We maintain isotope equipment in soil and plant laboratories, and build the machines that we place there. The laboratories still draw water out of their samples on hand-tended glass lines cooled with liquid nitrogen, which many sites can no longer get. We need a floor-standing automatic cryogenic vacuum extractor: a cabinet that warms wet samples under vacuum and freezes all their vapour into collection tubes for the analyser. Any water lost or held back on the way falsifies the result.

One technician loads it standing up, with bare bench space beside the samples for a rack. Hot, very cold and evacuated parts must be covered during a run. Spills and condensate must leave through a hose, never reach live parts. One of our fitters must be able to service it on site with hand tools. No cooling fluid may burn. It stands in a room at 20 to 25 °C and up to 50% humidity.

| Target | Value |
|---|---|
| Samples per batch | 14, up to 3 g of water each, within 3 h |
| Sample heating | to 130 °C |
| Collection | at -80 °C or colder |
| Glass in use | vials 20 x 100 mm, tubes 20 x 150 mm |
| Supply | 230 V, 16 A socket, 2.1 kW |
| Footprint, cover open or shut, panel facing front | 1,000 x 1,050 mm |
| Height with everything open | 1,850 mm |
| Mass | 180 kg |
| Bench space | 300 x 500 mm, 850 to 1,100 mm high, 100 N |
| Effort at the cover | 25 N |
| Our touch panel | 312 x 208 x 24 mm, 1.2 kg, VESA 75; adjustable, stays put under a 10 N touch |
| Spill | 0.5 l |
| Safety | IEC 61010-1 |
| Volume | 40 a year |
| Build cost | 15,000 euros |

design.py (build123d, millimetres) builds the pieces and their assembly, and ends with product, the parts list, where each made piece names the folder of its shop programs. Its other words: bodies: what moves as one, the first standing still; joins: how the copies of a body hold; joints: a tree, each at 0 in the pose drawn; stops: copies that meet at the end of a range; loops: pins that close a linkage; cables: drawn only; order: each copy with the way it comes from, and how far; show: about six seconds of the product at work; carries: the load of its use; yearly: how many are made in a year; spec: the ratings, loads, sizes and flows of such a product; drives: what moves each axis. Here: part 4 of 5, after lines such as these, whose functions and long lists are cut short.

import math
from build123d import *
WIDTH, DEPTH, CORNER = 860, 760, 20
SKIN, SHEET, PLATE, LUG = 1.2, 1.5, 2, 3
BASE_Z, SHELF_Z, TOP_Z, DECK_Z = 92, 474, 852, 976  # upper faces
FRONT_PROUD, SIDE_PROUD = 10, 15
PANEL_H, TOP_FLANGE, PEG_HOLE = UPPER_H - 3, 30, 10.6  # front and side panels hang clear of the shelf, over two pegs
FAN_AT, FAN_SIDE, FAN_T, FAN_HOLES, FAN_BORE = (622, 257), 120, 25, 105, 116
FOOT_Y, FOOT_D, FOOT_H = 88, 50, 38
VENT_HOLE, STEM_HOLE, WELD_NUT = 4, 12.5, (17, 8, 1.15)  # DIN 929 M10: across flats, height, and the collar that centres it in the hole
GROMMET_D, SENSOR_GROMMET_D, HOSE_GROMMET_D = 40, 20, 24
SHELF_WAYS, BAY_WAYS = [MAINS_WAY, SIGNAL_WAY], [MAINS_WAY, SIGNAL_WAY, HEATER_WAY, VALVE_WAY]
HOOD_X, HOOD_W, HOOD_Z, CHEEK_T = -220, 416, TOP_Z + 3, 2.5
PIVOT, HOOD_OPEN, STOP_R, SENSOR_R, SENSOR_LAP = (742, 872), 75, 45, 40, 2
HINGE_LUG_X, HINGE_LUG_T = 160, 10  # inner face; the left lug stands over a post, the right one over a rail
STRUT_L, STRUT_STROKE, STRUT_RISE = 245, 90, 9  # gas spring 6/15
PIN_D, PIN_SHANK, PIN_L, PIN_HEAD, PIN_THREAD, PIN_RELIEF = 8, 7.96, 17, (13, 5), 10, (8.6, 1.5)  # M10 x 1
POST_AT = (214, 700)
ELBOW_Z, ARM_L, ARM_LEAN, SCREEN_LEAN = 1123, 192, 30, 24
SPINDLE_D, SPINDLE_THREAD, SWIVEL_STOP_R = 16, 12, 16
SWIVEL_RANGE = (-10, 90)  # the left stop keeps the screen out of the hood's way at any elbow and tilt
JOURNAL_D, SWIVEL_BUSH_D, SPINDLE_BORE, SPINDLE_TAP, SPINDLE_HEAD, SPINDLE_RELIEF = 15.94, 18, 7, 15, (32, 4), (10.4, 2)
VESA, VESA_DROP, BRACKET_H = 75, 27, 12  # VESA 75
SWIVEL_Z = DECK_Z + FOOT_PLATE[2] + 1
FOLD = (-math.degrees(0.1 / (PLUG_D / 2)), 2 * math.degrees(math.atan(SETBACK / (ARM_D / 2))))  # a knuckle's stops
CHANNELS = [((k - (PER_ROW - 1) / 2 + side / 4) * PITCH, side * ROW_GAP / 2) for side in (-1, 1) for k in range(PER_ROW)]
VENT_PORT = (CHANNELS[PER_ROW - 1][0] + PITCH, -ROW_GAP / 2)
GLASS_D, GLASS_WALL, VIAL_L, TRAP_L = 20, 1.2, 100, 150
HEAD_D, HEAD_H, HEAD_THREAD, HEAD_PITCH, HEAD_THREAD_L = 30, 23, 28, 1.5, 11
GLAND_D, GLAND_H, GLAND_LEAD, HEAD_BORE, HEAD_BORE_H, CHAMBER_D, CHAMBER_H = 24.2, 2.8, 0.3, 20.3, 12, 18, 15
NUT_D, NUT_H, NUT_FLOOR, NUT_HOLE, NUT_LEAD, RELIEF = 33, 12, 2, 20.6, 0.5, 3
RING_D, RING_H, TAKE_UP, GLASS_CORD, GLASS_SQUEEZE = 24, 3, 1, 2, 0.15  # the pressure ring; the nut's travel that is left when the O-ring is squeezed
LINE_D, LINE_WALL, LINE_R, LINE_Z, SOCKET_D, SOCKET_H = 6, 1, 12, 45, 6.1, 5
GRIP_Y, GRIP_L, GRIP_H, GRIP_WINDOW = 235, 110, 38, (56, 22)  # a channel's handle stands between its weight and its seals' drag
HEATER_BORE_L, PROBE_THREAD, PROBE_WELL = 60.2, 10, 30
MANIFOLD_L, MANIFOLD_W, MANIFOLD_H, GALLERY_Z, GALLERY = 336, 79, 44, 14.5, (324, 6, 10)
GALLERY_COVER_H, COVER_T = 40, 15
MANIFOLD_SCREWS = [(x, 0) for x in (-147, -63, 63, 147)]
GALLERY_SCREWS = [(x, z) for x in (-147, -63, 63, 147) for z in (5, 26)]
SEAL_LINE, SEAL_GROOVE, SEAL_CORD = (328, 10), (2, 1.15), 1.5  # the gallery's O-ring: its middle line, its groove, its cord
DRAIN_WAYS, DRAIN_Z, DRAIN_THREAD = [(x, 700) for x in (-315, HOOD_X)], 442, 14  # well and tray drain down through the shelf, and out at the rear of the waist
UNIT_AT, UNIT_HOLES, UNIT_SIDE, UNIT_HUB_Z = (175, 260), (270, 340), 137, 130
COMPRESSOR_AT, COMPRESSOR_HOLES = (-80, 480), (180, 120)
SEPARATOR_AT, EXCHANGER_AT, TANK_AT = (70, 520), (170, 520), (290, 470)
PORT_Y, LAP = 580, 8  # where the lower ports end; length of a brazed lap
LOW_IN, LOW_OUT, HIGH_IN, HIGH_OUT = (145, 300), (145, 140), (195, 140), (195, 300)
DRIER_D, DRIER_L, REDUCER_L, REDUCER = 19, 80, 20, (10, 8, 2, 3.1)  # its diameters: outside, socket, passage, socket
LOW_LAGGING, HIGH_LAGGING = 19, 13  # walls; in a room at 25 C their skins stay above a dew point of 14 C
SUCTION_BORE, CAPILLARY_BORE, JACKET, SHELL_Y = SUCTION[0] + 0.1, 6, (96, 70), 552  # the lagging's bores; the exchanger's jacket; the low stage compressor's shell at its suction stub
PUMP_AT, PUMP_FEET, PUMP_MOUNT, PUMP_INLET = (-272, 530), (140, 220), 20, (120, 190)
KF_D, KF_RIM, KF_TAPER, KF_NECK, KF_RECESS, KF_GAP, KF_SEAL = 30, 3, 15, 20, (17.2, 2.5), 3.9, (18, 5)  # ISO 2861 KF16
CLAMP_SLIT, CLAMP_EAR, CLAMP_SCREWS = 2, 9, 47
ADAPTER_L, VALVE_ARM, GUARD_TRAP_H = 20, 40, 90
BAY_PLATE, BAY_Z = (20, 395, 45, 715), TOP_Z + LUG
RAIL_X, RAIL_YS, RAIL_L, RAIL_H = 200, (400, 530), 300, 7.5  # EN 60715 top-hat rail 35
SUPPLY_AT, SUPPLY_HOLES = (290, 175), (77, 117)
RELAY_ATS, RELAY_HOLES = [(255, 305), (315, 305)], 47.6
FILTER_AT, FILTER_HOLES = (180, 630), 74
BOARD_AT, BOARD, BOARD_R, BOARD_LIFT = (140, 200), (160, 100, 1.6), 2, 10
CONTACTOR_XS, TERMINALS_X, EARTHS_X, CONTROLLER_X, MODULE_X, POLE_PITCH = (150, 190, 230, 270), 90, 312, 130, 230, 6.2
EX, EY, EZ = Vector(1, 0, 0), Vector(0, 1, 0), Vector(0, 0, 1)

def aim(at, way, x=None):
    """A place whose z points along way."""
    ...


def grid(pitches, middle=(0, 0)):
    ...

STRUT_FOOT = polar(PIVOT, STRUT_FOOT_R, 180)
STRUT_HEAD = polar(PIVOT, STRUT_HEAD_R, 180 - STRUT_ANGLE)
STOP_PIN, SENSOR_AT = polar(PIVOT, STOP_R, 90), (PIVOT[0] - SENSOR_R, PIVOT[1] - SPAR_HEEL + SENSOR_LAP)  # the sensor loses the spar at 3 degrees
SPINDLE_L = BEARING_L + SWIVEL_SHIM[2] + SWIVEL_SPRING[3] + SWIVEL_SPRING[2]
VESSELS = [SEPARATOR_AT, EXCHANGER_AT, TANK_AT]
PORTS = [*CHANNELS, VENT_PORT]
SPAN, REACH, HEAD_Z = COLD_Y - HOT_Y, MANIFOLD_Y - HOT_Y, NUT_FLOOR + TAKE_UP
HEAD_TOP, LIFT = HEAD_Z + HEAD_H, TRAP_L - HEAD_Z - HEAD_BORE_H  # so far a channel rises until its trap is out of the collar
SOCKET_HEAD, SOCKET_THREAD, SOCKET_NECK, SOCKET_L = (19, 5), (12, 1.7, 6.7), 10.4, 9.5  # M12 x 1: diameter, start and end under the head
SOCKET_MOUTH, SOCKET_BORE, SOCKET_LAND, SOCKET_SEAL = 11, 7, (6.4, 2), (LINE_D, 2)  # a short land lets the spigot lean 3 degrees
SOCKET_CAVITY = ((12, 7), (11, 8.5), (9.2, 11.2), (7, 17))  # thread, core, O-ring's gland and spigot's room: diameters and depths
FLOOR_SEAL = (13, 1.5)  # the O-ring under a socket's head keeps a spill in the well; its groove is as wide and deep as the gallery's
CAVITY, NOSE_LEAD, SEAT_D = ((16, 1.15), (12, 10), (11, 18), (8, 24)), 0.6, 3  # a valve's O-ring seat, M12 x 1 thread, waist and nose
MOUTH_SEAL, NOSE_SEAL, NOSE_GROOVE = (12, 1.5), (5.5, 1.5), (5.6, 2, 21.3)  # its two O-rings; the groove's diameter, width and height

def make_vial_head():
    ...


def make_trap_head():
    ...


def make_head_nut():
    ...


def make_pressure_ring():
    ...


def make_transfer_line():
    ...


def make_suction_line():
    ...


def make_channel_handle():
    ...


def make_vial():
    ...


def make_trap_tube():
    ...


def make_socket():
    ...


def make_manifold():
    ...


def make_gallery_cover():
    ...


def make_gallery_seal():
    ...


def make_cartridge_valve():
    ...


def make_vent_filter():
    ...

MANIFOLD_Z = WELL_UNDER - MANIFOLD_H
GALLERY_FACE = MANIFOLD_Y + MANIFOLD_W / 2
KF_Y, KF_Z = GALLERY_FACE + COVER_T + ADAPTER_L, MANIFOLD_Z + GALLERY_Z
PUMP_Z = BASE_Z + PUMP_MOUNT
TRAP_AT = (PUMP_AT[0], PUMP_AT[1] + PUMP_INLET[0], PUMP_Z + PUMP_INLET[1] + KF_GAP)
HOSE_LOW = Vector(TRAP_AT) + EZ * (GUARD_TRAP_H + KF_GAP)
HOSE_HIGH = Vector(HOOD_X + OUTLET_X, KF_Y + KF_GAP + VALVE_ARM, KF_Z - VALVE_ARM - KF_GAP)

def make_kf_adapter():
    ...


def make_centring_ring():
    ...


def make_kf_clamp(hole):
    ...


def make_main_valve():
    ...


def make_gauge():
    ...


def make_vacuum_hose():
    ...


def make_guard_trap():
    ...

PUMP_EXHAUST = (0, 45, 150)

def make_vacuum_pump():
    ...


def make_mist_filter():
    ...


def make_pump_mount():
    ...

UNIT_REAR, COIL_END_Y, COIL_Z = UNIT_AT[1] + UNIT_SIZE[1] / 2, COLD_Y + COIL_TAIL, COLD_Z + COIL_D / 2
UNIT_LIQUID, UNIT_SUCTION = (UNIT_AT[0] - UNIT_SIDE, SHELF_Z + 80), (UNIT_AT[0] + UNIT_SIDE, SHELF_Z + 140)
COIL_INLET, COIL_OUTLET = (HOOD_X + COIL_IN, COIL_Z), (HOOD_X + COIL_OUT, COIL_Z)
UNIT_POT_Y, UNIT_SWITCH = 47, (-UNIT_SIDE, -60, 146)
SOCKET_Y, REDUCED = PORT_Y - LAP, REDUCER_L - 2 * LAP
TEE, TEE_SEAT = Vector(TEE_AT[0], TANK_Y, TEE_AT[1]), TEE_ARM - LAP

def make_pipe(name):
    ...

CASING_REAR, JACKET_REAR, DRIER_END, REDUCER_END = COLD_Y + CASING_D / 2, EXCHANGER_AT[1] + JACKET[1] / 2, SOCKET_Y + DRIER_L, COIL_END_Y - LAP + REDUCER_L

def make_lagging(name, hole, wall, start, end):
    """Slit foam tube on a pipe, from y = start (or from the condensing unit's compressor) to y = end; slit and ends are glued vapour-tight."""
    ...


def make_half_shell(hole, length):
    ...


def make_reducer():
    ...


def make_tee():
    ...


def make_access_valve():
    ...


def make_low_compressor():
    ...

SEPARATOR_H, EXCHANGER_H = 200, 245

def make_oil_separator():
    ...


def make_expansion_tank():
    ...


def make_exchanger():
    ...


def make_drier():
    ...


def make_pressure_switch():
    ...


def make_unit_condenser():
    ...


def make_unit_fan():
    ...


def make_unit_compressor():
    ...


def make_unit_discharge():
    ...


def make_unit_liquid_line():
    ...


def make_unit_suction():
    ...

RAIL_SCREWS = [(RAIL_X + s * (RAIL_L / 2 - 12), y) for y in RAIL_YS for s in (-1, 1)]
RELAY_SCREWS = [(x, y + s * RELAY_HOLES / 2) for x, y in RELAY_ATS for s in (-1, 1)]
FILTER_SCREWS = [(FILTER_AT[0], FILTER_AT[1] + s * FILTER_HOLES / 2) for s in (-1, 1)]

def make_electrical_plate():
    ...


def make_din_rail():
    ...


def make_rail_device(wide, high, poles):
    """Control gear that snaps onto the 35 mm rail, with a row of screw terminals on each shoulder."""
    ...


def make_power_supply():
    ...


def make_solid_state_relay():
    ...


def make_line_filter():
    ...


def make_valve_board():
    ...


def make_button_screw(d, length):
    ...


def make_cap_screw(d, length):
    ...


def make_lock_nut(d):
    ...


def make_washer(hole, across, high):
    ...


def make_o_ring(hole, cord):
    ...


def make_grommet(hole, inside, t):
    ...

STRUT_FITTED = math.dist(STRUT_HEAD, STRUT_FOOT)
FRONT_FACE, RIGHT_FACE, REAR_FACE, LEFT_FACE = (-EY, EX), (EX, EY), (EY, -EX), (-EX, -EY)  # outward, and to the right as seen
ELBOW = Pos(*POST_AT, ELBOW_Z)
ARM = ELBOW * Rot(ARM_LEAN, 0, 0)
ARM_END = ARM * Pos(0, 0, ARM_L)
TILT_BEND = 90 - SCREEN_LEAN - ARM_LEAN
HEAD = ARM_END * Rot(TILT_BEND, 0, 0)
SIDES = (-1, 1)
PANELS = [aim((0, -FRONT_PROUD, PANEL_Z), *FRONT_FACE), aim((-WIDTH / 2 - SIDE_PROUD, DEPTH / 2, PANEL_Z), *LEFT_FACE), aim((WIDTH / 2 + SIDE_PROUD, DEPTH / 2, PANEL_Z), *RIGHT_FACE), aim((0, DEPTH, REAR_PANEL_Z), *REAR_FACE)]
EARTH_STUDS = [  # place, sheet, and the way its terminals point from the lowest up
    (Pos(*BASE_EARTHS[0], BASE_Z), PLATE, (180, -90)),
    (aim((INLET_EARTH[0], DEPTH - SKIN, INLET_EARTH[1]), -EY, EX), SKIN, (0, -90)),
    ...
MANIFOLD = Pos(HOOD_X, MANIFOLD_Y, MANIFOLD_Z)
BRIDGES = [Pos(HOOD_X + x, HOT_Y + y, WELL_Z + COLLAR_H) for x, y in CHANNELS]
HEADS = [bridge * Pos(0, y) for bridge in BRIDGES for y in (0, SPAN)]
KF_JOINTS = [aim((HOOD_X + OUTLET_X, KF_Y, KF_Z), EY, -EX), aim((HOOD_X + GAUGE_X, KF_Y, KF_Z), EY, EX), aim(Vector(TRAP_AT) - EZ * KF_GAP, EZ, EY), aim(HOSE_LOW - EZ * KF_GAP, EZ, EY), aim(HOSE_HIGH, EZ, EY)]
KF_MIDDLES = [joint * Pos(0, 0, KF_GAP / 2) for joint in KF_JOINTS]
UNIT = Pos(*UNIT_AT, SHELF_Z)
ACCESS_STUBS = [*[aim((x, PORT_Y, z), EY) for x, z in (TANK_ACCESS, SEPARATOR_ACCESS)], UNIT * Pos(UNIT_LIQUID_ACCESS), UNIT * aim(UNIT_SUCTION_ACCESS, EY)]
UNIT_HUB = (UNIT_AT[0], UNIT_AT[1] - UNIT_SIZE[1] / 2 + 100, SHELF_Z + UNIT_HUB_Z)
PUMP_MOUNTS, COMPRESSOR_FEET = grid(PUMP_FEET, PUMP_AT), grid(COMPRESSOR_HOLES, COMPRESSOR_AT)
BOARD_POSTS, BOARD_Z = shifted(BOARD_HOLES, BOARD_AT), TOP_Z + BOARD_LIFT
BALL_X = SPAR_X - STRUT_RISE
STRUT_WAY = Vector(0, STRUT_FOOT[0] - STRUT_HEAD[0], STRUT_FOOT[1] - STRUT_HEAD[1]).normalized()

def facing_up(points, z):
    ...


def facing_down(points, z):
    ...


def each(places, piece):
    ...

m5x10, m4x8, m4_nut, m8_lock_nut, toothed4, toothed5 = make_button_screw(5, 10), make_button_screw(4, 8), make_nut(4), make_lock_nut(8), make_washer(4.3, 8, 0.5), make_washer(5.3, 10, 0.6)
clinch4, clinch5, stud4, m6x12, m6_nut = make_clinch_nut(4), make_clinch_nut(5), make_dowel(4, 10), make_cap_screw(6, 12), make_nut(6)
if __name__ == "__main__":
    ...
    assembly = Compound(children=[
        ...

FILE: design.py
        MANIFOLD * make_manifold(),  # Manifold-1
        *each([MANIFOLD * place for place in facing_up(MANIFOLD_SCREWS, MANIFOLD_H + SKIN)], m4x8),  # Manifold screw
        *each([MANIFOLD * place for place in facing_up(PORTS, MANIFOLD_H + SKIN)], make_socket()),  # Socket
        *each([MANIFOLD * place for place in facing_up(PORTS, MANIFOLD_H - SOCKET_CAVITY[2][1] + SOCKET_SEAL[1] / 2)], make_o_ring(*SOCKET_SEAL)),  # Socket seal
        *each([MANIFOLD * place for place in facing_up(PORTS, MANIFOLD_H + SKIN + SEAL_GROOVE[1] / 2)], make_o_ring(*FLOOR_SEAL)),  # Floor seal
        *each([MANIFOLD * place for place in facing_up(PORTS, 0)], make_cartridge_valve()),  # Solenoid valve
        *each([MANIFOLD * place for place in facing_up(PORTS, CAVITY[0][1] / 2)], make_o_ring(*MOUTH_SEAL)),  # Valve seal
        *each([MANIFOLD * place for place in facing_up(PORTS, NOSE_GROOVE[2])], make_o_ring(*NOSE_SEAL)),  # Valve nose seal
        MANIFOLD * Pos(*VENT_PORT, MANIFOLD_H + SKIN + SOCKET_HEAD[1]) * make_vent_filter(),  # Vent filter-1
        aim((HOOD_X, GALLERY_FACE + SEAL_GROOVE[1] / 2, KF_Z), EY, EX) * make_gallery_seal(),  # Gallery seal-1
        Pos(HOOD_X, GALLERY_FACE, MANIFOLD_Z) * make_gallery_cover(),  # Gallery cover-1
        *each([aim((HOOD_X + x, GALLERY_FACE + COVER_T, MANIFOLD_Z + z), EY) for x, z in GALLERY_SCREWS], make_button_screw(4, 25)),  # Gallery screw
        # channels
        *each(BRIDGES, make_transfer_line()),  # Transfer line
        *each(BRIDGES, make_suction_line()),  # Suction line
        *each([bridge * aim((0, GRIP_Y, LINE_Z + LINE_D / 2), *RIGHT_FACE) for bridge in BRIDGES], make_channel_handle()),  # Channel handle
        *each([place * Pos(0, 0, HEAD_Z) for place in HEADS[::2]], make_vial_head()),  # Vial head
        *each([place * Pos(0, 0, HEAD_Z) for place in HEADS[1::2]], make_trap_head()),  # Trap head
        *each([place * Pos(0, 0, NUT_FLOOR + RING_H + (1 - GLASS_SQUEEZE) * GLASS_CORD / 2) for place in HEADS], make_o_ring(GLASS_D, GLASS_CORD)),  # Glass seal
        *each([place * Pos(0, 0, NUT_FLOOR) for place in HEADS], make_pressure_ring()),  # Pressure ring
        *each(HEADS, make_head_nut()),  # Head nut
        *each([place * Pos(0, 0, HEAD_Z + HEAD_BORE_H) for place in HEADS[::2]], make_vial()),  # Sample vial
        *each([place * Pos(0, 0, HEAD_Z + HEAD_BORE_H) for place in HEADS[1::2]], make_trap_tube()),  # Collection tube
        # vacuum line
        *each([joint * Pos(0, 0, -ADAPTER_L) for joint in KF_JOINTS[:2]], make_kf_adapter()),  # Flange adapter
        *each(KF_MIDDLES, make_centring_ring()),  # Centring ring
        *each(KF_MIDDLES, make_o_ring(*KF_SEAL)),  # Centring seal
        *each(KF_MIDDLES, make_kf_clamp(4.5)),  # Flange clamp
        *each([middle * Rot(0, 0, 180) for middle in KF_MIDDLES], make_kf_clamp(4)),  # Flange clamp back
        *each([middle * aim((CLAMP_EAR, s * CLAMP_SCREWS / 2, 0), EX) for middle in KF_MIDDLES for s in SIDES], make_cap_screw(4, 16)),  # Clamp screw
        Pos(HOSE_HIGH + EZ * (VALVE_ARM + KF_GAP)) * make_main_valve(),  # Main valve-1
        KF_JOINTS[1] * Pos(0, 0, KF_GAP) * make_gauge(),  # Vacuum gauge-1
        Pos(HOSE_LOW) * make_vacuum_hose(),  # Vacuum hose-1
        Pos(TRAP_AT) * make_guard_trap(),  # Guard trap-1
        Pos(*PUMP_AT, PUMP_Z) * make_vacuum_pump(),  # Vacuum pump-1
        Pos(*PUMP_AT, PUMP_Z) * Pos(PUMP_EXHAUST) * make_mist_filter(),  # Mist filter-1
        *each(facing_up(PUMP_MOUNTS, BASE_Z), make_pump_mount()),  # Pump mount
        *each(facing_up(PUMP_MOUNTS, PUMP_Z + 6), m6x12),  # Pump screw
        *each(facing_down(PUMP_MOUNTS + COMPRESSOR_FEET, BASE_Z - PLATE), make_lock_nut(6)),  # Mount nut
        # cascade
        UNIT * make_unit_condenser(),  # Condenser-1
        aim(UNIT_HUB, EY) * make_unit_fan(),  # Condenser fan-1
        UNIT * make_unit_compressor(),  # High stage compressor-1
        UNIT * make_unit_discharge(),  # Unit discharge pipe-1
        UNIT * make_unit_liquid_line(),  # Unit liquid pipe-1
        UNIT * make_unit_suction(),  # Unit suction pipe-1
        *each(facing_down(grid(UNIT_HOLES, UNIT_AT), SHELF_Z - PLATE), make_cap_screw(8, 16)),  # Unit screw
        *each(facing_up(grid(UNIT_HOLES, UNIT_AT), SHELF_Z + 2), m8_lock_nut),  # Unit nut
        Pos(*COMPRESSOR_AT, BASE_Z) * make_low_compressor(),  # Low stage compressor-1
        *each(facing_up(COMPRESSOR_FEET, BASE_Z + 20), make_cap_screw(6, 30)),  # Compressor screw
        Pos(*SEPARATOR_AT, BASE_Z) * make_oil_separator(),  # Oil separator-1
        Pos(*EXCHANGER_AT, BASE_Z) * make_exchanger(),  # Interstage exchanger-1
        Pos(*TANK_AT, BASE_Z) * make_expansion_tank(),  # Expansion tank-1
        *each(facing_down(VESSELS, BASE_Z - PLATE), m8_lock_nut),  # Vessel nut
        *each([UNIT * Pos(UNIT_SWITCH), Pos(*SEPARATOR_AT, BASE_Z + SEPARATOR_H)], make_pressure_switch()),  # Pressure switch
        aim((LOW_OUT[0], SOCKET_Y, LOW_OUT[1]), EY) * make_drier(),  # Filter drier-1
        *each([aim((x, y - LAP, z), EY) for (x, z), y in ((COIL_INLET, COIL_END_Y), (UNIT_LIQUID, UNIT_REAR))], make_reducer()),  # Reducer
        Location() * make_pipe("discharge"),  # Discharge pipe-1
        Location() * make_pipe("gas"),  # Gas pipe-1
        Location() * make_pipe("tank"),  # Tank pipe-1
        Location() * make_pipe("process"),  # Process pipe-1
        Location() * make_pipe("oil"),  # Oil pipe-1
        Pos(TEE) * make_tee(),  # Pipe tee-1
        *each([place * Pos(0, 0, -LAP) for place in ACCESS_STUBS], make_access_valve()),  # Access valve
        Location() * make_pipe("low suction"),  # Low suction pipe-1
        Location() * make_pipe("high suction"),  # High suction pipe-1
        Location() * make_pipe("low capillary"),  # Low capillary-1
        Location() * make_pipe("high capillary"),  # High capillary-1
        Location() * make_lagging("low suction", SUCTION_BORE, LOW_LAGGING, CASING_REAR, SHELL_Y),  # Low lagging-1
        Location() * make_lagging("high suction", SUCTION_BORE, HIGH_LAGGING, None, JACKET_REAR),  # High lagging-1
        Location() * make_lagging("low capillary", CAPILLARY_BORE, LOW_LAGGING, DRIER_END, REDUCER_END),  # Low capillary lagging-1
        Location() * make_lagging("high capillary", CAPILLARY_BORE, HIGH_LAGGING, UNIT_REAR - LAP + REDUCER_L, JACKET_REAR),  # High capillary lagging-1
        *each([aim((COIL_INLET[0], CASING_REAR, COIL_Z), EY, EX * s) for s in (1, -1)], make_half_shell(REDUCER[0], REDUCER_END - CASING_REAR)),  # Tail lagging
        *each([aim((LOW_OUT[0], JACKET_REAR, LOW_OUT[1]), EY, EX * s) for s in (1, -1)], make_half_shell(DRIER_D, DRIER_END - JACKET_REAR)),  # Drier lagging
        # electrical bay
        Pos(0, 0, BAY_Z) * make_electrical_plate(),  # Electrical plate-1
        *each(facing_up(BAY_WAYS, BAY_Z), make_grommet(GROMMET_D, 32, LUG)),  # Bay grommet
        *each([Pos(RAIL_X, y, BAY_Z) for y in RAIL_YS], make_din_rail()),  # Mounting rail
        *each(facing_up(RAIL_SCREWS + FILTER_SCREWS, BAY_Z + 1) + facing_up(RELAY_SCREWS, BAY_Z + 3), m4x8),  # Bay screw
        *each(facing_down(RAIL_SCREWS + FILTER_SCREWS + RELAY_SCREWS, TOP_Z), clinch4),  # Bay nut
        Pos(CONTROLLER_X, RAIL_YS[0], BAY_Z) * make_rail_device(126, 66, 14),  # Controller-1
        Pos(MODULE_X, RAIL_YS[0], BAY_Z) * make_rail_device(54, 66, 6),  # Temperature module-1
        Pos(TERMINALS_X, RAIL_YS[1], BAY_Z) * make_rail_device(10 * POLE_PITCH, 50, 10),  # Terminal block-1
        Pos(EARTHS_X, RAIL_YS[1], BAY_Z) * make_rail_device(6 * POLE_PITCH, 50, 6),  # Earth terminal block-1
        *each([Pos(x, RAIL_YS[1], BAY_Z) for x in CONTACTOR_XS], make_rail_device(36, 68, 4)),  # Contactor
        Pos(*SUPPLY_AT, BAY_Z) * make_power_supply(),  # Power supply-1
        *each(facing_down(grid(SUPPLY_HOLES, SUPPLY_AT), TOP_Z) + facing_up(BOARD_POSTS, BOARD_Z + BOARD[2]), make_cap_screw(3, 6)),  # Small screw
        Pos(*RELAY_ATS[0], BAY_Z) * make_solid_state_relay(),  # Solid state relay-1
        Pos(*RELAY_ATS[1], BAY_Z) * make_solid_state_relay(),  # Saddle relay-1
        Pos(*FILTER_AT, BAY_Z) * make_line_filter(),  # Line filter-1
        *each(facing_up(BOARD_POSTS, TOP_Z), make_washer(3, 4.2, BOARD_LIFT)),  # Board standoff
        Pos(*BOARD_AT, BOARD_Z) * make_valve_board(),  # Valve board-1
    ])


# ---------------------------------------------------------------- product

WHITE, BLUE, BLACK = "#f4f4f2 paint", "#2f5ea8 paint", "#262626 paint"
STEEL, MILD, ALLOY, ALLOY_SHEET, STAINLESS = "steel DC01", "mild steel S235", "aluminium 6061-T6", "aluminium 5052-H32", "stainless steel 304"
MADE = [
    (MILD, WHITE, ["Frame post", "Long rail", "Short rail", "Foot rail", "Hinge lug", "Strut lug", "Deck lug", "Panel lug", "Deck cleat"]),
    (STEEL, WHITE, ["Base plate", "Shelf", "Top plate", "Air baffle", "Corner cover", "Lower skin", "Switch pocket", "Rear cover", "Front panel", "Side panel", "Rear panel", "Deck", "Deck pan", "Filter grille"]),
    (STEEL, BLUE, ["Band", "Band strip", "Drain strip", "Fascia"]),
    (STEEL, BLACK, ["Screen bracket"]),
    ("galvanised steel DX51D", "zinc steel", ["Inlet panel", "Breaker bracket"]),
    (ALLOY_SHEET, BLUE, ["Hood front", "Hood back", "Hood spar", "Hood rim"]),
    (ALLOY_SHEET, "#e2e2e0 paint", ["Hood cheek"]),
    ("PC", "#3d3d3f plastic", ["Hood window"]),
    (ALLOY_SHEET, "#2f9cff paint", ["Hood lip"]),
    ("rubber NBR", "#5c7f58 rubber", ["Mat"]),
    ("felt", "#3a3a3a felt", ["Air filter"]),
    ("felt", "#d9cfae felt", ["Hot insulation floor", "Hot insulation ring", "Hot insulation lid"]),  # mineral fibre felt
    ("foam", "#2b2b2b foam", ["Hood seal", "Cold foam floor", "Cold foam pipe ring", "Cold foam plug", "Cold foam ring", "Cold foam lid", "Cold gasket"]),  # closed cells
    ("foam", "#4a4a4a foam", ["Duct seal", "Condenser seal"]),  # soft, open cells
    ("acetal (POM)", "black plastic", ["Socket"]),
    (ALLOY, "black anodised aluminium", ["Foot plate", "Swivel block", "Elbow fork", "Tilt fork", "Tongue", "Friction cap"]),
    (ALLOY, "dark grey anodised aluminium", ["Handle bar", "Handle post"]),
    ("aluminium 6063-T6", "#e4e4e4 anodised aluminium", ["Screen post", "Screen arm"]),
    (ALLOY, "aluminium", ["Hot block", "Cold block", "Line heater saddle", "Manifold", "Gallery cover", "Hot hanger", "Cold hanger", "Tray spigot"]),
    (STAINLESS, "stainless steel", ["Well", "Well end", "Drain spigot", "Heater retainer", "Transfer line", "Suction line", "Channel handle", "Vial head", "Trap head", "Hinge pin", "Swivel spindle"]),
    ("brass C360", "nickel", ["Head nut"]),
    ("brass C360", "brass", ["Reducer", "Pressure ring"]),
    ("copper", "copper", ["Evaporator", "Discharge pipe", "Gas pipe", "Tank pipe", "Process pipe", "Oil pipe", "Low suction pipe", "High suction pipe", "Low capillary", "High capillary"]),
    (ALLOY_SHEET, "aluminium", ["Hot casing", "Cold casing", "Cold casing front", "Cold casing back", "Cold casing lid", "Drip tray", "Tray front", "Tray back", "Saddle guard", "Guard back", "Electrical plate", "Coil clamp", "Handle pad", "Post backing"]),
    ("phenolic laminate", "#8a5a2b plastic", ["Cold post"]),
    ("FR4", "green", ["Valve board"]),
]
STANDARD = {
    "ISO7380 M5x10": ["Plinth screw", "Waist screw", "Panel screw", "Hanger screw"],
    "ISO7380 M4x8": ["Cover screw", "Rear panel screw", "Deck screw", "Plug screw", "Bracket screw", "Vesa screw", "Retainer screw", "Well screw", "Manifold screw", "Bay screw"],
    "ISO7380 M4x35": ["Fan screw"], "ISO7380 M3x8": ["Inlet screw"], "ISO7380 M4x25": ["Gallery screw"], "ISO7380 M5x20": ["Guard screw"], "ISO7380 M6x16": ["Foot plate screw"], "ISO7380 M6x20": ["Pivot screw"],
    "ISO4762 M3x6": ["Small screw", "Thermostat screw"], "ISO4762 M4x16": ["Clamp screw"], "ISO4762 M4x50": ["Handle screw"], "ISO4762 M5x10": ["Block earth screw"], "ISO4762 M5x35": ["Spacer screw"], "ISO4762 M5x40": ["Saddle screw"],
    "ISO4762 M5x90": ["Cold post screw"], "ISO4762 M6x12": ["Pump screw", "Peg screw"], "ISO4762 M6x30": ["Compressor screw"], "ISO4762 M8x16": ["Unit screw"], "ISO4026 M4x8": ["Heater set screw"],
    "ISO4032 M3": ["Inlet nut"], "ISO4032 M4": ["Stud nut", "Fascia nut", "Cheek nut", "Breaker nut", "Inlet panel nut", "Tray nut"], "ISO4032 M5": ["Earth nut"], "ISO4032 M6": ["Gas spring nut", "Peg nut"], "ISO4032 M10": ["Foot nut"],
    "ISO10511 M4": ["Fan nut"], "ISO7040 M6": ["Mount nut"], "ISO7040 M8": ["Unit nut", "Vessel nut"], "ISO4035 M8x1": ["Sensor nut"],
    "CLINCH M4": ["Top plate nut", "Cover nut", "Bay nut"], "CLINCH M5": ["Base plate nut", "Shelf nut", "Skin nut", "Panel nut"], "STUD M4x10": ["Cheek stud", "Frame stud", "Breaker stud", "Inlet panel stud", "Tray stud"], "STUD M5x12": ["Earth stud"], "STANDOFF M3x10": ["Board standoff"],
    "ISO2338 6x12": ["Swivel stop"], "FOOT 10x3": ["Hood buffer"],
}


def thread(male, d, pitch, at, z0, z1):
    return {"male": male, "d": d, "pitch": pitch, "from": [*at, z0], "to": [*at, z1]}


def bought(name, material, finish, grams, *threads, **more):
    return {"bought": name, "material": material, "finish": finish, "grams": grams, **({"threads": list(threads)} if threads else {}), **more}


O = (0, 0)
GAS_SPRING, CONDENSING_UNIT = "gas spring with M6 ball studs, 100 N, 245 extended, 90 stroke, rod 6", "R404A condensing unit with fan motor, switch port and process stubs, 12 cm3, 300 W of cooling at -30 C, 230 V 420 W"
TOUCH_PANEL, AXIAL_FAN, MAIN_SWITCH = "touch panel 13.3 inch, 24 V 15 W, RS-485, VESA 75", "axial fan with brushless motor, 120 x 120 x 25, 24 V 4 W", "lit rocker switch with bezel 90 x 50, 2-pole, 16 A, 230 V"
CARTRIDGE_VALVE, CENTRING_RING = "cartridge solenoid valve 2/2 for vacuum with its two FKM O-rings, normally closed, 2.5 mm, 24 V 2.5 W", "KF16 centring ring with FKM O-ring 18 x 5"
VESSEL_STUD = thread(True, 8, 1.25, O, 0, -14)
BOUGHT = {
    "Weld nut": bought("hexagon weld nut DIN 929 M10", MILD, "steel", 10, thread(False, 10, 1.5, O, -WELD_NUT[2], WELD_NUT[1] - WELD_NUT[2])),
    "Foot": bought("rubber levelling foot 50 x 38, M10 x 40, 120 kg", "rubber", "black rubber", 130, thread(True, 10, 1.5, O, FOOT_H, 78)),
    "Fascia stud": bought("weld stud M4 x 10, ISO 13918 PT, steel 4.8, copper plated", MILD, "copper plated steel", 0.9, thread(True, 4, 0.7, O, 1, 10)),
    "Earth lock washer": bought("toothed lock washer DIN 6797 A 5.3", "spring steel", "zinc steel", 0.3),
    "Panel lock washer": bought("toothed lock washer DIN 6797 A 5.3", "spring steel", "zinc steel", 0.3),
    "Rear panel lock washer": bought("toothed lock washer DIN 6797 A 4.3", "spring steel", "zinc steel", 0.2),
    "Cover lock washer": bought("toothed lock washer DIN 6797 A 4.3", "spring steel", "zinc steel", 0.2),
    "Block lock washer": bought("toothed lock washer DIN 6797 A 5.3, A2", STAINLESS, "stainless steel", 0.3),
    "Block spring washer": bought("spring lock washer M5, DIN 127 B, 5.1 x 9.2 x 1.2, A2", STAINLESS, "stainless steel", 0.4),  # drawn as pressed, without its split
    "Block earth lug": bought("bare nickel-plated ring lug 5.3 x 10, bent 90 degrees, for 2.5 mm2 wire, 340 C", "copper", "nickel", 1.6),
    "Pivot set screw": bought("set screw with brass tip M4 x 5, socket 2", "steel C45", "blackened steel", 0.3, thread(True, 4, 0.7, O, 0.9, 5)),
    "Earth lug": bought("insulated ring lug 5.3 x 10 for 2.5 mm2 wire", "copper", "tin", 1.3),
    "Cable bush": bought("silicone cable bush 7 x 9.3 x 23", "silicone", "black rubber", 0.7),
    "Probe grommet": bought("sealing grommet 18 x 2.5 for a 1 mm panel", "silicone", "black rubber", 2, flexible=True),
    "Probe plug": bought("slit closed-cell foam cord 18 x 2.5 x 60", "foam", "#2b2b2b foam", 1),
    "Shelf grommet": bought("open grommet 40 x 32 for a 2 mm panel", "rubber", "black rubber", 4, flexible=True),
    "Bay grommet": bought("open grommet 40 x 32 for a 3 mm panel", "rubber", "black rubber", 5, flexible=True),
    "Sensor grommet": bought("open grommet 20 x 15 for a 2 mm panel", "rubber", "black rubber", 1.6, flexible=True),
    "Drain grommet": bought("open grommet 24 x 16 for a 2 mm panel", "rubber", "black rubber", 2.6, flexible=True),
    "Wiper collar": bought("silicone tube grommet with a wiping lip, 25 x 20 for a 1.2 mm panel", "silicone", "black rubber", 3.3, flexible=True),
    "Well grommet": bought("open grommet 18 x 14 for a 1.2 mm panel", "silicone", "black rubber", 1.2, flexible=True),
    "Main switch": bought(MAIN_SWITCH, "PA6 V0", "#3c3c3c plastic", 45),
    "Switch rocker": bought(MAIN_SWITCH, "PC V0", "#c0281e plastic", 6),
    "Fan guard": bought("finger guard for a 120 mm fan", "ABS V0", "#2e2e2e plastic", 45),
    "Bay fan": bought(AXIAL_FAN, "PBT-GF30", "black plastic", 102),
    "Bay fan rotor": bought(AXIAL_FAN, "PBT-GF30", "dark grey plastic", 70),
    "Mains inlet": bought("IEC appliance inlet C20, 16 A, screwed, 6.3 mm tabs", "PA6 V0", "black plastic", 20),
    "Swivel bush": bought("flanged composite bush 16 x 18 x 12, flange 24", "mild steel strip with sintered bronze and PTFE lining", "tin-plated steel", 6.3),
    "Hinge bush": bought("flanged plain bush 8 x 10 x 5, flange 15, plastic", "PA6", "dark grey plastic", 0.4),
    "Disc spring": bought("conical spring washer DIN 6796 for M6, 6.4 x 14", "spring steel", "blackened steel", 1.4),  # drawn as pressed, without its cone
    "Swivel spring": bought("disc spring DIN 2093 C 31.5, 31.5 x 16.3 x 0.8, 1.85 high when free", "spring steel", "blackened steel", 3.6),
    "Swivel shim": bought("hardened shim washer DIN 988 16 x 22 x 1", "spring steel", "steel", 1.4),
    "Friction washer": bought("fibre friction washer 6.2 x 15 x 1", "phenolic laminate", "black plastic", 0.2),
    "Thrust washer": bought("fibre friction washer 6.2 x 15 x 1", "phenolic laminate", "black plastic", 0.2),
    "Touch panel": bought(TOUCH_PANEL, "PC-ABS V0", "#4a4a4a plastic", 850, *[thread(False, 4, 0.7, at, 0, 8) for at in grid((VESA, VESA))]),
    "Touch panel glass": bought(TOUCH_PANEL, "glass", "#ffff00 plastic", 320),
    "Gas spring stud": bought(GAS_SPRING, MILD, "zinc steel", 6, thread(True, 6, 1, O, 0, -10)),
    "Gas spring tube": bought(GAS_SPRING, MILD, "black paint", 66),
    "Gas spring rod": bought(GAS_SPRING, "steel C45", "chrome", 34),
    "Hood sensor": bought("inductive proximity sensor M8 x 1, 2 mm on all metals, 24 V, PNP", STAINLESS, "stainless steel", 15, thread(True, 8, 1, O, 0, 30)),
    "Cartridge heater": bought("cartridge heater with a lead collar, 10 x 60, 230 V 200 W", STAINLESS, "stainless steel", 22),
    "Saddle heater": bought("cartridge heater with a sealed lead collar, 10 x 60, 24 V 30 W", STAINLESS, "stainless steel", 22),
    "Thermostat": bought("bimetal disc thermostat, 180 C, opens when hot, manual reset, 10 A", "ceramic", "white ceramic", 6),
    "Saddle thermostat": bought("bimetal disc thermostat, 130 C, opens when hot, manual reset, 10 A", "ceramic", "white ceramic", 6),
    "Temperature probe": bought("Pt100 screw-in probe M6, -200 to 250 C", STAINLESS, "stainless steel", 12, thread(True, 6, 1, O, 0, 8)),
    "Ceramic spacer": bought("steatite spacer sleeve 12 x 6 x 25", "ceramic", "white ceramic", 6),
    "Saddle spacer": bought("steatite spacer sleeve 12 x 6 x 30", "ceramic", "white ceramic", 7),
    "Guard spacer": bought("steatite spacer sleeve 12 x 6 x 8", "ceramic", "white ceramic", 2),
    "Drain fitting": bought("bulkhead hose union M14 x 1 with two 10 mm tails", "PP", "white plastic", 4, thread(True, DRAIN_THREAD, 1, O, 0, -12)),
    "Drain nut": bought("panel nut M14 x 1", "PP", "white plastic", 0.6, thread(False, DRAIN_THREAD, 1, O, 0, 4)),
    "Drain hose": bought("silicone hose 9 x 13", "silicone", "clear", 62),
    "Tray hose": bought("silicone hose 9 x 13", "silicone", "clear", 16),
    "Gallery seal": bought("FKM O-ring of 1.5 mm cord, 210 inside, laid oblong in its groove", "rubber FKM", "black rubber", 2),
    "Socket seal": {"bought": "ORING 6x2", "material": "rubber FKM"},
    "Floor seal": bought("FKM O-ring 13 x 1.5", "rubber FKM", "black rubber", 0.15),
    "Glass seal": {"bought": "ORING 20x2", "material": "rubber FKM"},
    "Solenoid valve": bought(CARTRIDGE_VALVE, STAINLESS, "dark grey plastic", 85, thread(True, 12, 1, O, 0, 8.5)),
    "Valve seal": bought(CARTRIDGE_VALVE, "rubber FKM", "black rubber", 0.14),
    "Valve nose seal": bought(CARTRIDGE_VALVE, "rubber FKM", "black rubber", 0.07),
    "Vent filter": bought("sintered plug-in vent filter, 6 mm stem", "sintered bronze", "bronze", 8),
    "Sample vial": bought("borosilicate sample vial 20 x 100", "glass", "clear", 17),
    "Collection tube": bought("borosilicate test tube 20 x 150", "glass", "clear", 24),
    "Flange adapter": bought("KF16 screw-in flange adapter M14 x 1 with seal", STAINLESS, "stainless steel", 55, thread(True, 14, 1, O, 0, -8)),
    "Centring ring": bought(CENTRING_RING, STAINLESS, "stainless steel", 3),
    "Centring seal": bought(CENTRING_RING, "rubber FKM", "black rubber", 2.6),
    "Flange clamp": bought("plain half of a KF16 two-screw clamp, ISO 2861", "aluminium", "aluminium", 16),
    "Flange clamp back": bought("tapped half of a KF16 two-screw clamp, ISO 2861", "aluminium", "aluminium", 16,
                                *[{"male": False, "d": 4, "pitch": 0.7, "from": [CLAMP_SLIT / 2, s * CLAMP_SCREWS / 2, 0], "to": [CLAMP_EAR, s * CLAMP_SCREWS / 2, 0]} for s in SIDES]),
    "Main valve": bought("KF16 solenoid angle valve, normally closed, 24 V 8 W", "aluminium", "aluminium", 480),
    "Vacuum gauge": bought("Pirani vacuum gauge KF16, 24 V 1 W", "aluminium", "#b8402c plastic", 120),
    "Vacuum hose": bought("KF16 flexible bellows hose, 350 long", STAINLESS, "stainless steel", 140, flexible=True),
    "Guard trap": bought("KF16 in-line molecular sieve trap", STAINLESS, "stainless steel", 450),
    "Vacuum pump": bought("two-stage rotary vane vacuum pump, 4 m3/h, 230 V 370 W", "aluminium", "#5d6f80 paint", 10500, thread(False, 20, 1.5, PUMP_EXHAUST[:2], PUMP_EXHAUST[2], PUMP_EXHAUST[2] - 14)),
    "Mist filter": bought("oil mist filter M20 x 1.5", "PA6", "black plastic", 160, thread(True, 20, 1.5, O, 0, -10)),
    "Pump mount": bought("rubber buffer mount 25 x 20 M6, stud and tapped hole", "rubber NR", "black rubber", 28, thread(True, 6, 1, O, 0, -12), thread(False, 6, 1, O, PUMP_MOUNT, PUMP_MOUNT - 8)),
    "Condenser": bought(CONDENSING_UNIT, MILD, "zinc steel", 5250),
    "Condenser fan": bought(CONDENSING_UNIT, "aluminium", "aluminium", 120),
    "High stage compressor": bought(CONDENSING_UNIT, MILD, "black paint", 11000),
    "Unit discharge pipe": bought(CONDENSING_UNIT, "copper", "copper", 60, thread(False, 10, 1, UNIT_SWITCH[:2], UNIT_SWITCH[2], UNIT_SWITCH[2] - 10)),
    "Unit liquid pipe": bought(CONDENSING_UNIT, "copper", "copper", 280),
    "Unit suction pipe": bought(CONDENSING_UNIT, "copper", "copper", 30),
    "Low stage compressor": bought("hermetic compressor R508B for a cascade's low stage, 8.8 cm3, 230 V 230 W, on rubber feet", MILD, "black paint", 7800),
    "Oil separator": bought("refrigerant oil separator with float return, 64 x 200, 1/4 inch sockets", MILD, "black paint", 800, VESSEL_STUD, thread(False, 10, 1, O, SEPARATOR_H, SEPARATOR_H - 10)),
    "Interstage exchanger": bought("brazed plate heat exchanger, 14 plates, insulated, with a probe well", STAINLESS, "#303030 plastic", 1100, VESSEL_STUD, thread(False, 6, 1, O, EXCHANGER_H, EXCHANGER_H - PROBE_THREAD)),
    "Expansion tank": bought("refrigerant expansion tank 1.6 l", MILD, "black paint", 1200, VESSEL_STUD),
    "Pressure switch": bought("high-pressure cut-out switch 25 bar, M10 x 1, 24 V", "brass", "brass", 40, thread(True, 10, 1, O, 0, -8)),
    "Access valve": bought("refrigerant access valve 1/4 inch SAE with Schrader core, cap and copper tail", "brass", "brass", 24),
    "Pipe tee": bought("copper capillary tee, 1/4 inch", "copper", "copper", 9),
    "Filter drier": bought("spun copper filter drier 19 x 80, 1/4 inch to capillary", "copper", "copper", 40),
    "Low lagging": bought("slit closed-cell foam pipe lagging, bore 10, wall 19", "foam", "#2b2b2b foam", 70),
    "High lagging": bought("slit closed-cell foam pipe lagging, bore 10, wall 13", "foam", "#2b2b2b foam", 50),
    "Low capillary lagging": bought("slit closed-cell foam pipe lagging, bore 6, wall 19", "foam", "#2b2b2b foam", 78),
    "High capillary lagging": bought("slit closed-cell foam pipe lagging, bore 6, wall 13", "foam", "#2b2b2b foam", 42),
    "Tail lagging": bought("half shell of closed-cell foam pipe lagging, bore 10, wall 19", "foam", "#2b2b2b foam", 4),
    "Drier lagging": bought("half shell of closed-cell foam pipe lagging, bore 19, wall 19", "foam", "#2b2b2b foam", 6.5),
    "Mounting rail": bought("top-hat rail EN 60715 35 x 7.5, 300 long", MILD, "zinc steel", 100),
    "Controller": bought("programmable controller, 24 V 6 W, 8 inputs, 8 outputs, 2 analogue inputs, 2 RS-485", "PC-ABS V0", "#55595e plastic", 320),
    "Temperature module": bought("Pt100 input module, 4 channels, 24 V 1 W", "PC-ABS V0", "#55595e plastic", 120),
    "Terminal block": bought("rail terminal block, 10 poles, bridged as five live and five neutral, 2.5 mm2, 24 A", "PA6 V0", "light grey plastic", 90),
    "Earth terminal block": bought("rail earth terminal block, 6 poles, bonded through the rail, 2.5 mm2", "PA6 V0", "#7fae2c plastic", 66),
    "Contactor": bought("modular contactor, 2-pole, 25 A, coil 24 V", "PA6 V0", "white plastic", 200),
    "Circuit breaker": bought("residual-current circuit breaker with overcurrent fuse function, 16 A 30 mA, 230 V", "PA6 V0", "white plastic", 210),
    "Power supply": bought("switching power supply in a vented case, 230 V to 24 V, 150 W", "aluminium", "aluminium", 480, *[thread(False, 3, 0.5, at, 0, 4) for at in grid(SUPPLY_HOLES)]),
    "Solid state relay": bought("panel-mount solid state relay, 230 V 25 A, 24 V input", "PBT-GF30 V0", "black plastic", 103),
    "Saddle relay": bought("panel-mount solid state relay for direct current, 24 V 10 A, 24 V input", "PBT-GF30 V0", "black plastic", 103),
    "Line filter": bought("mains line filter 230 V 16 A", MILD, "zinc steel", 180),
}
pieces = {name: {"folder": name.lower().replace(" ", "_"), "material": material, "finish": finish} for material, finish, names in MADE for name in names}
pieces |= {name: {"bought": size} for size, names in STANDARD.items() for name in names} | BOUGHT
pieces["Panel lug"]["folder"] = pieces["Deck lug"]["folder"]
for name in ("Well screw", "Manifold screw", "Hanger screw", "Spacer screw", "Saddle screw", "Guard screw", "Cold post screw", "Thermostat screw", "Retainer screw", "Heater set screw", "Block earth screw"):  # A2, where it is wet or hot
    pieces[name] |= {"material": STAINLESS, "finish": "stainless steel"}
for name in ("Vial head", "Trap head"):
    pieces[name]["threads"] = [thread(True, HEAD_THREAD, HEAD_PITCH, O, 0, HEAD_THREAD_L)]
pieces["Head nut"]["threads"] = [thread(False, HEAD_THREAD, HEAD_PITCH, O, NUT_H, NUT_FLOOR + RELIEF)]
pieces["Socket"]["threads"] = [thread(True, SOCKET_THREAD[0], 1, O, -SOCKET_THREAD[1], -SOCKET_THREAD[2])]
pieces["Manifold"]["threads"] = [thread(False, SOCKET_THREAD[0], 1, at, MANIFOLD_H, MANIFOLD_H - SOCKET_CAVITY[0][1]) for at in PORTS]
pieces["Swivel spindle"]["threads"] = [thread(True, SPINDLE_THREAD, 1, O, SPINDLE_L + SPINDLE_RELIEF[1], SPINDLE_L + SPINDLE_TAP - 1)]
pieces["Swivel block"]["threads"] = [thread(False, SPINDLE_THREAD, 1, O, 0, SPINDLE_TAP)]
pieces["Hinge pin"]["threads"] = [thread(True, PIN_THREAD, 1, O, PIN_RELIEF[1], HINGE_LUG_T)]

pieces["Hinge lug"]["threads"] = [{"male": False, "d": d, "pitch": 1, "from": [-HINGE_LUG_T / 2, *at], "to": [HINGE_LUG_T / 2, *at]} for d, at in ((PIN_THREAD, PIVOT), (PIN_THREAD, STOP_PIN), (8, SENSOR_AT))]


def some(name, *numbers):
    return [f"{name}-{k}" for k in numbers]


def first(name, count, start=1):
    return some(name, *range(start, start + count))


def joined(how, these, those):
    """Joins each of these to the copy beside it in those, or all to the one."""
    return [[a, b, how] for a, b in zip(these, those * len(these) if len(those) == 1 else those)]


def put(copies, way, travel):
    return {"put": [copies] if isinstance(copies, str) else copies, "from": list(way), "travel": travel}


def led(copies, *moves):
    return {"put": [copies] if isinstance(copies, str) else copies, "path": [list(move) for move in moves]}


def singly(copies, way, travel):
    return [put(copy, way, travel) for copy in copies]


def group(name, start, *steps):
    return {"group": name, "steps": [{"put": [start] if isinstance(start, str) else start}, *steps]}


GLAND = ("Glass seal", "Pressure ring", "Head nut")


def channel(k):
    return [f"{name}-{k}" for name in ("Transfer line", "Suction line", "Channel handle", "Vial head", "Trap head", "Sample vial", "Collection tube")] + [c for name in GLAND for c in first(name, 2, 2 * k - 1)]


def strut(k):
    return [f"Gas spring tube-{k}", f"Gas spring rod-{k}", *first("Gas spring stud", 2, 2 * k - 1)]


def way_of(place, axis=EZ):
    return Vector(*(round(v, 6) for v in (place * Pos(axis)).position - place.position))


def hung(k):
    """Upper panel k goes over its pegs leaning outward, and swings in under the top plate."""
    face, proud = PANELS[k], SIDE_PROUD if k else FRONT_PROUD
    heel = face * Pos(0, -PANEL_H / 2, -proud - TOP_FLANGE)
    return led(f"@panel {k + 1}", EZ * 10, way_of(face) * 70) | {"turn": {"at": list(heel.position), "axis": list(way_of(face, EX)), "angle": 5}}


def clamped(k):
    """The halves of flange clamp k and their screws."""
    way = way_of(KF_JOINTS[k - 1], EX)
    return [led(f"Flange clamp back-{k}", way * -17, EX * (-50 if way.X > 0 else 50), EY * 160), put(f"Flange clamp-{k}", way, 30), put(first("Clamp screw", 2, 2 * k - 1), way, 20)]


def centring(k):
    return [f"Centring ring-{k}", f"Centring seal-{k}"]


def earthing(k, way):
    """Lock washer, ring lugs and nut onto earth stud k."""
    before = sum(len(turns) for *_, turns in EARTH_STUDS[:k - 1])
    return singly([f"Earth lock washer-{k}", *first("Earth lug", len(EARTH_STUDS[k - 1][2]), before + 1), f"Earth nut-{k}"], way, 20)


NUMBERS = range(1, len(CHANNELS) + 1)
PANEL_COPIES = ["Front panel-1", "Side panel-1", "Side panel-2"]
UNIT_COPIES = ["Condenser-1", "Condenser fan-1", "High stage compressor-1", "Unit discharge pipe-1", "Unit liquid pipe-1", "Unit suction pipe-1"]
RAIL_GEAR = [["Controller-1", "Temperature module-1"], ["Terminal block-1", "Earth terminal block-1", *first("Contactor", 4)]]
CASING_WALLS = ["Cold casing front-1", "Cold casing back-1"]
COLD_STACK = ["Cold casing-1", *first("Cold foam floor", 3), "Cold foam pipe ring-1", *first("Cold foam ring", 3), *first("Cold foam lid", 2), "Cold casing lid-1", "Cold gasket-1"]
LAGGED = [  # each length of lagging, and what it is glued to
    ("Low lagging-1", ["Cold casing back-1", "Low suction pipe-1"]), ("Low capillary lagging-1", first("Tail lagging", 2) + first("Drier lagging", 2)),
    ("High lagging-1", ["Interstage exchanger-1", "High suction pipe-1"]), ("High capillary lagging-1", ["Interstage exchanger-1", "Reducer-2"]),
]
KF_PAIRS = [("Flange adapter-1", "Main valve-1"), ("Flange adapter-2", "Vacuum gauge-1"), ("Vacuum pump-1", "Guard trap-1"), ("Guard trap-1", "Vacuum hose-1"), ("Vacuum hose-1", "Main valve-1")]
CIRCUITS = [
    ["Low stage compressor-1", "Discharge pipe-1", "Oil separator-1", "Gas pipe-1", "Interstage exchanger-1", "Filter drier-1", "Low capillary-1", "Reducer-1", "Evaporator-1", "Low suction pipe-1", "Low stage compressor-1"],
    ["Low stage compressor-1", "Process pipe-1", "Pipe tee-1", "Tank pipe-1", "Expansion tank-1", "Access valve-1"],
    ["Access valve-2", "Oil separator-1", "Oil pipe-1", "Pipe tee-1"],
    ["High stage compressor-1", "Access valve-4"],
    ["Access valve-3", "Unit liquid pipe-1", "Reducer-2", "High capillary-1", "Interstage exchanger-1", "High suction pipe-1", "Unit suction pipe-1"],
]
ARM_WAY, HEAD_WAY, ARM_REAR = way_of(ARM), way_of(HEAD), way_of(ARM, EY)
KNUCKLE_REARS = [way_of(joint * Rot(bend / 2, 0, 0), EY) for joint, bend in ((ELBOW, ARM_LEAN), (ARM_END, TILT_BEND))]

bodies = {
    "frame": [],
    "hood": ["Hood front-1", "Hood back-1", "Hood window-1", "Hood lip-1", "Handle bar-1", *[c for name in ("Hood spar", "Hood rim", "Hood cheek", "Handle post", "Handle pad", "Handle screw", "Hinge bush") for c in first(name, 2)],
             *first("Cheek stud", 8), *first("Cheek nut", 8), *some("Gas spring stud", 1, 3), *some("Gas spring nut", 1, 3)],
    **{f"strut {part} {k}": [f"Gas spring {part}-{k}"] for k in (1, 2) for part in ("tube", "rod")},
    "post": ["Swivel block-1", "Swivel spindle-1", "Swivel stop-1", "Swivel shim-1", *first("Swivel spring", 2), "Screen post-1", "Elbow fork-1", "Cable bush-1", *first("Plug screw", 4)],
    "arm": ["Screen arm-1", *first("Tongue", 2), *first("Cable bush", 2, 2), *first("Plug screw", 4, 5), *[c for name in ("Friction washer", "Thrust washer", "Disc spring", "Friction cap", "Pivot screw", "Pivot set screw") for c in first(name, 4)]],
    "screen": ["Tilt fork-1", "Cable bush-4", "Screen bracket-1", "Touch panel-1", "Touch panel glass-1", *first("Bracket screw", 2), *first("Vesa screw", 4)],
    "condenser fan": ["Condenser fan-1"],
    "bay fan": ["Bay fan rotor-1"],
    **{f"channel {k}": channel(k) for k in NUMBERS},
}

joins = [
    # MIG seams of the frame; its plates are stitched to the rails
    *joined("weld", some("Foot rail", 1, 1, 2, 2) + some("Short rail", 1, 1, 2, 2, 4, 4), some("Frame post", 1, 2, 3, 4, 1, 2, 3, 4, 3, 4)),
    *joined("weld", some("Long rail", 1, 1, 3, 3, 4, 4, 7, 7, 8, 8), some("Frame post", 1, 3, 2, 4, 1, 3, 1, 3, 2, 4)),
    *joined("weld", some("Long rail", 2, 2, 5, 5, 6, 6, 7, 8), first("Foot rail", 2) + some("Short rail", 1, 2, 1, 2, 3, 3)),
    *joined("weld", first("Long rail", 3) + first("Foot rail", 2), ["Base plate-1"]),
    *joined("weld", first("Long rail", 3, 4) + first("Short rail", 2) + first("Corner cover", 4) + first("Panel lug", 2) + ["Air baffle-1"], ["Shelf-1"]),
    *joined("weld", first("Long rail", 2, 7) + first("Short rail", 2, 3) + first("Corner cover", 4) + first("Hinge lug", 2) + first("Strut lug", 2) + first("Deck lug", 2) + first("Deck cleat", 3) + first("Panel lug", 2, 3), ["Top plate-1"]),
    *joined("weld", first("Weld nut", 4) + ["Air baffle-1"], some("Foot rail", 1, 1, 2, 2) + ["Long rail-7"]),
    *joined("weld", ["Switch pocket-1", "Deck pan-1", "Filter grille-1", *first("Fascia stud", 4)], ["Lower skin-1", "Deck-1", "Deck-1", *some("Fascia", 1, 1, 1, 1)]),
    # TIG seams of the well, the cold casing and the drip tray, all tight, and of the channels and the hood
    *joined("weld", [*first("Well end", 2), "Drain spigot-1"], ["Well-1"]),
    *joined("weld", CASING_WALLS, ["Cold casing-1"]),
    *joined("weld", ["Tray front-1", "Tray back-1", "Tray spigot-1"], ["Drip tray-1", "Drip tray-1", "Tray back-1"]),
    ["Guard back-1", "Saddle guard-1", "weld"],
    *[[f"Channel handle-{k}", f"{line}-{k}", "weld"] for k in NUMBERS for line in ("Transfer line", "Suction line")],
    *[[part, end, "weld"] for part in first("Hood spar", 2) + first("Hood rim", 2) for end in ("Hood front-1", "Hood back-1")],
    *joined("glue", some("Hood window", 1, 1) + ["Hood lip-1", "Mat-1", "Air filter-1"], first("Hood rim", 2) + ["Hood front-1", "Deck pan-1", "Fascia-1"]),
    *joined("glue", ["Evaporator-1", "Cold foam plug-1", "Touch panel glass-1"], ["Cold block-1", "Cold foam ring-1", "Touch panel-1"]),
    *joined("glue", COLD_STACK[1:], COLD_STACK[:-1]),
    *joined("glue", ["Cold casing-1", *CASING_WALLS], ["Cold casing lid-1"]),
    *joined("glue", [*first("Duct seal", 2), "Condenser seal-1"], some("Front panel", 1, 1) + ["Air baffle-1"]),
    *joined("glue", ["Hood seal-1", *first("Hood buffer", 2)], ["Top plate-1"]),
    *[[lagging, end, "glue"] for lagging, ends in LAGGED for end in ends],
    *[join for name, wall in (("Tail lagging", "Cold casing back-1"), ("Drier lagging", "Interstage exchanger-1")) for join in joined("glue", some(name, 1, 2, 1), [wall, wall, f"{name}-2"])],
    *joined("press", first("Top plate nut", 7) + first("Frame stud", 4), ["Top plate-1"]),
    *joined("press", first("Earth stud", 6), ["Base plate-1", "Inlet panel-1", "Base plate-1", "Lower skin-1", "Well-1", "Deck-1"]),
    *joined("press", first("Base plate nut", 2) + first("Shelf nut", 2), some("Base plate", 1, 1) + some("Shelf", 1, 1)),
    *joined("press", first("Skin nut", 6) + first("Cover nut", 4), ["Lower skin-1"]),
    *[[nut, copy, "press"] for k, copy in enumerate(PANEL_COPIES) for nut in first("Panel nut", 2, 2 * k + 1)],
    *joined("press", first("Breaker stud", 2) + first("Inlet panel stud", 4) + first("Tray stud", 4), ["Inlet panel-1"] * 2 + ["Base plate-1"] * 4 + ["Shelf-1"] * 4),
    *joined("press", ["Drain spigot-1", "Drain fitting-1", "Tray spigot-1", "Drain fitting-2", "Probe plug-1"], ["Drain hose-1"] * 2 + ["Tray hose-1"] * 2 + ["Cold foam floor-2"]),
    *joined("press", first("Cheek stud", 8), ["Hood cheek-1"] * 4 + ["Hood cheek-2"] * 4),
    *joined("press", first("Board standoff", 6) + first("Bay nut", 10), ["Electrical plate-1"]),
    *joined("press", first("Hinge bush", 2) + first("Swivel bush", 2) + ["Swivel stop-1", "Vent filter-1"], first("Hood spar", 2) + ["Foot plate-1", "Foot plate-1", "Swivel block-1", "Socket seal-15"]),
    *joined("snap", first("Shelf grommet", 2) + first("Bay grommet", 4) + ["Sensor grommet-1", "Well grommet-1", "Main switch-1"], ["Shelf-1"] * 2 + ["Electrical plate-1"] * 4 + ["Top plate-1", "Well-1", "Switch pocket-1"]),
    *joined("press", first("Cable bush", 4), ["Elbow fork-1", *first("Tongue", 2), "Tilt fork-1"]),
    *joined("snap", ["Probe grommet-1", "Circuit breaker-1"], ["Cold casing-1", "Breaker bracket-1"]),
    *joined("snap", first("Drain grommet", 2), ["Shelf-1"]),
    *joined("snap", first("Wiper collar", len(HEADS)), ["Well-1"]),
    *[[gear, f"Mounting rail-{k + 1}", "snap"] for k, row in enumerate(RAIL_GEAR) for gear in row],
    *[[f"{line}-{k}", f"{cap}-{k}", "braze"] for k in NUMBERS for line, cap in (("Transfer line", "Vial head"), ("Transfer line", "Trap head"), ("Suction line", "Trap head"))],
    # a nut and its pressure ring squeeze an O-ring onto each glass; half a turn back lets the glass slide out
    *[[f"{tube}-{k}", f"Glass seal-{2 * k - 1 + n}", "press"] for k in NUMBERS for n, tube in enumerate(("Sample vial", "Collection tube"))],
    *[[f"Flange clamp-{k + 1}", end, "clamp"] for k, pair in enumerate(KF_PAIRS) for end in pair],
    # silver brazed by torch, under nitrogen
    *[[a, b, "solder"] for circuit in CIRCUITS for a, b in zip(circuit, circuit[1:])],
]

# The pivot screws are set to 2.4 kN at the elbow and 0.9 kN at the tilt, for 8 and 3 N m of friction, and locked from behind by their set screws.
# The swivel's disc springs press the flanges of both bushes with 1280 N, for 2.5 N m. They keep it seated up to 15 N m; moving the elbow puts 13 N m on it.
# Spindle, hinge pins, gas spring nuts and the post's other screws go in with thread locker, which is not drawn
ELBOW_RANGE, TILT_RANGE = ([round(end - drawn, 1) for end in FOLD] for drawn in (ARM_LEAN, TILT_BEND))
joints = [
    {"name": "hood", "type": "hinge", "on": "frame", "moves": "hood", "at": [HOOD_X, *PIVOT], "axis": [-1, 0, 0], "range": [0, HOOD_OPEN]},
    *[joint for k, s in enumerate(SIDES, 1) for joint in (
        {"name": f"strut swing {k}", "type": "hinge", "on": "hood", "moves": f"strut tube {k}", "at": [HOOD_X + s * BALL_X, *STRUT_HEAD], "axis": [1, 0, 0]},
        {"name": f"strut stroke {k}", "type": "slide", "on": f"strut tube {k}", "moves": f"strut rod {k}", "at": [HOOD_X + s * BALL_X, *STRUT_FOOT], "axis": list(STRUT_WAY), "range": [STRUT_L - STRUT_STROKE - STRUT_FITTED, STRUT_L - STRUT_FITTED]})],
    {"name": "swivel", "type": "hinge", "on": "frame", "moves": "post", "at": [*POST_AT, SWIVEL_Z - 5], "axis": [0, 0, 1], "range": list(SWIVEL_RANGE), "holds_by": ["Swivel shim-1", "Swivel bush-2"]},
    {"name": "elbow", "type": "hinge", "on": "post", "moves": "arm", "at": [*POST_AT, ELBOW_Z], "axis": [1, 0, 0], "range": ELBOW_RANGE, "holds_by": ["Friction washer-1", "Elbow fork-1"]},
    {"name": "tilt", "type": "hinge", "on": "arm", "moves": "screen", "at": list(ARM_END.position), "axis": [1, 0, 0], "range": TILT_RANGE, "holds_by": ["Friction washer-3", "Tilt fork-1"]},
    {"name": "condenser fan", "type": "hinge", "on": "frame", "moves": "condenser fan", "at": list(UNIT_HUB), "axis": [0, 1, 0]},
    {"name": "bay fan", "type": "hinge", "on": "frame", "moves": "bay fan", "at": [WIDTH / 2 - SKIN - 14, *FAN_AT], "axis": [1, 0, 0]},
    *[{"name": f"lift {k}", "type": "slide", "on": "frame", "moves": f"channel {k}", "at": list(BRIDGES[k - 1].position), "axis": [0, 0, 1], "range": [0, LIFT], "loose": True, "after": {"hood": HOOD_OPEN}} for k in NUMBERS],
]

order = [
    # the frame
    {"put": first("Frame post", 4)},
    group("base plate", "Base plate-1", put(first("Inlet panel stud", 4), -EZ, 15)), group("shelf", "Shelf-1", put(first("Tray stud", 4), -EZ, 15)),
    *[step for side, cross, plate in ((first("Foot rail", 2), first("Long rail", 3), "@base plate"), (first("Short rail", 2), first("Long rail", 3, 4), "@shelf")) for step in (put(side, EZ, 820), put(cross, EZ, 820), put(plate, EZ, 820))],
    put(first("Long rail", 2, 7), EZ, 40), put(first("Short rail", 2, 3), EZ, 40), put("Air baffle-1", -EY, 80), put(first("Corner cover", 4), EZ, 400),
    group("top plate", "Top plate-1", put(first("Frame stud", 4), -EZ, 15)), put("@top plate", EZ, 20),
    put(first("Hinge lug", 2) + first("Strut lug", 2) + first("Deck lug", 2) + first("Deck cleat", 3), EZ, 20), put(first("Panel lug", 4), EY, 20), put(some("Earth stud", 1, 3), -EZ, 45), put(first("Weld nut", 4), -EZ, 20),
    put(first("Top plate nut", 7), -EZ, 15), put(first("Base plate nut", 2), EZ, 15), led(first("Shelf nut", 2), EZ * 40, EY * 60),
    *[step for k in range(1, 5) for step in (group(f"foot {k}", f"Foot-{k}", put(f"Foot nut-{k}", EZ, 45)), put(f"@foot {k}", -EZ, 45))],
    put([*first("Shelf grommet", 2), "Sensor grommet-1", *first("Drain grommet", 2)], EZ, 15), put("Condenser seal-1", EY, 30), *earthing(1, EZ), *earthing(3, EZ),
    # the well
    group("saddle", "Line heater saddle-1", put([*first("Saddle heater", 2), "Temperature probe-3", "Saddle thermostat-1"], EY, 70), put(first("Thermostat screw", 2, 3), EY, 30), put(first("Heater set screw", 2), EZ, 20)),
    group("well", "Well-1", put("Well end-1", -EY, 20), put("Well end-2", EY, 20), put("Drain spigot-1", -EZ, 20), put("Earth stud-5", EZ, 60), *earthing(5, -EZ), put(first("Wiper collar", len(HEADS)), EZ, 50),
          put(first("Saddle spacer", 2), EZ, 50), put("@saddle", EZ, 50), put(first("Saddle screw", 2), -EZ, 45)),
    put("@well", EZ, 100), put(first("Well screw", 4), EZ, 15), put("Well grommet-1", -EX, 12),
    # the drip tray, the cold unit and the cascade
    group("drip tray", "Drip tray-1", put("Tray front-1", -EY, 20), put("Tray back-1", EY, 20), put("Tray spigot-1", EY, 20)), led("@drip tray", EZ * 9, EZ * 20, EX * -460), put(first("Tray nut", 4), EZ, 110),
    group("cold block", "Cold block-1", put("Evaporator-1", -EZ, 20), put("Coil clamp-1", -EZ, 20)),
    group("cold unit", "Cold casing-1", *[put(wall, EY * s, 20) for wall, s in zip(CASING_WALLS, SIDES)], *singly(first("Cold foam floor", 3), EZ, 240), put(first("Cold post", 4), EZ, 240),
          led("@cold block", EY * -72, EZ * 170), put(first("Cold post screw", 4), -EZ, 100), put("Cold foam plug-1", EZ, 170), *singly(COLD_STACK[4:], EZ, 170), put(first("Cold hanger", 4), EZ, 240),
          put(first("Hanger screw", 4, 5), -EZ, 20), *singly(["Temperature probe-2", "Probe plug-1", "Probe grommet-1"], -EZ, 120)),
    led("@cold unit", EZ * -3, EX * -450), put(first("Hanger screw", 4, 13), EZ, 60),
    put(UNIT_COPIES, EY, 720), put(first("Unit screw", 4), -EZ, 50), put(first("Unit nut", 4), EZ, 15),
    put("Low stage compressor-1", -EY, 650), put(first("Compressor screw", 4), EZ, 250), put(first("Mount nut", 4, 5), -EZ, 60),
    led(["Oil separator-1", "Interstage exchanger-1", "Expansion tank-1"], EZ * 20, EY * -650), put(first("Vessel nut", 3), -EZ, 60),
    put(["Discharge pipe-1", "Gas pipe-1", "Filter drier-1"], EY, 220), put(some("Access valve", 1, 2, 4), EY, 330), put("Access valve-3", EZ, 20), put("Temperature probe-4", EZ, 40),
    group("oil return", "Pipe tee-1", put("Process pipe-1", -EZ, 15), put("Tank pipe-1", EZ, 15), put("Oil pipe-1", EX, 15)), put("@oil return", EY, 220),
    put(first("Reducer", 2), EY, 330), put(["Low suction pipe-1", "High suction pipe-1"], EY, 330),
    put(["Low capillary-1", "High capillary-1"], EY, 330), put(first("Pressure switch", 2), EZ, 20), led(["Tail lagging-1", "Drier lagging-1"], EZ * 30, EY * 260),
    led("Tail lagging-2", EZ * -12, EX * 35, EY * 260), led("Drier lagging-2", EZ * -12, EY * 260), {"put": [lagging for lagging, _ in LAGGED], "in_place": "opened"},
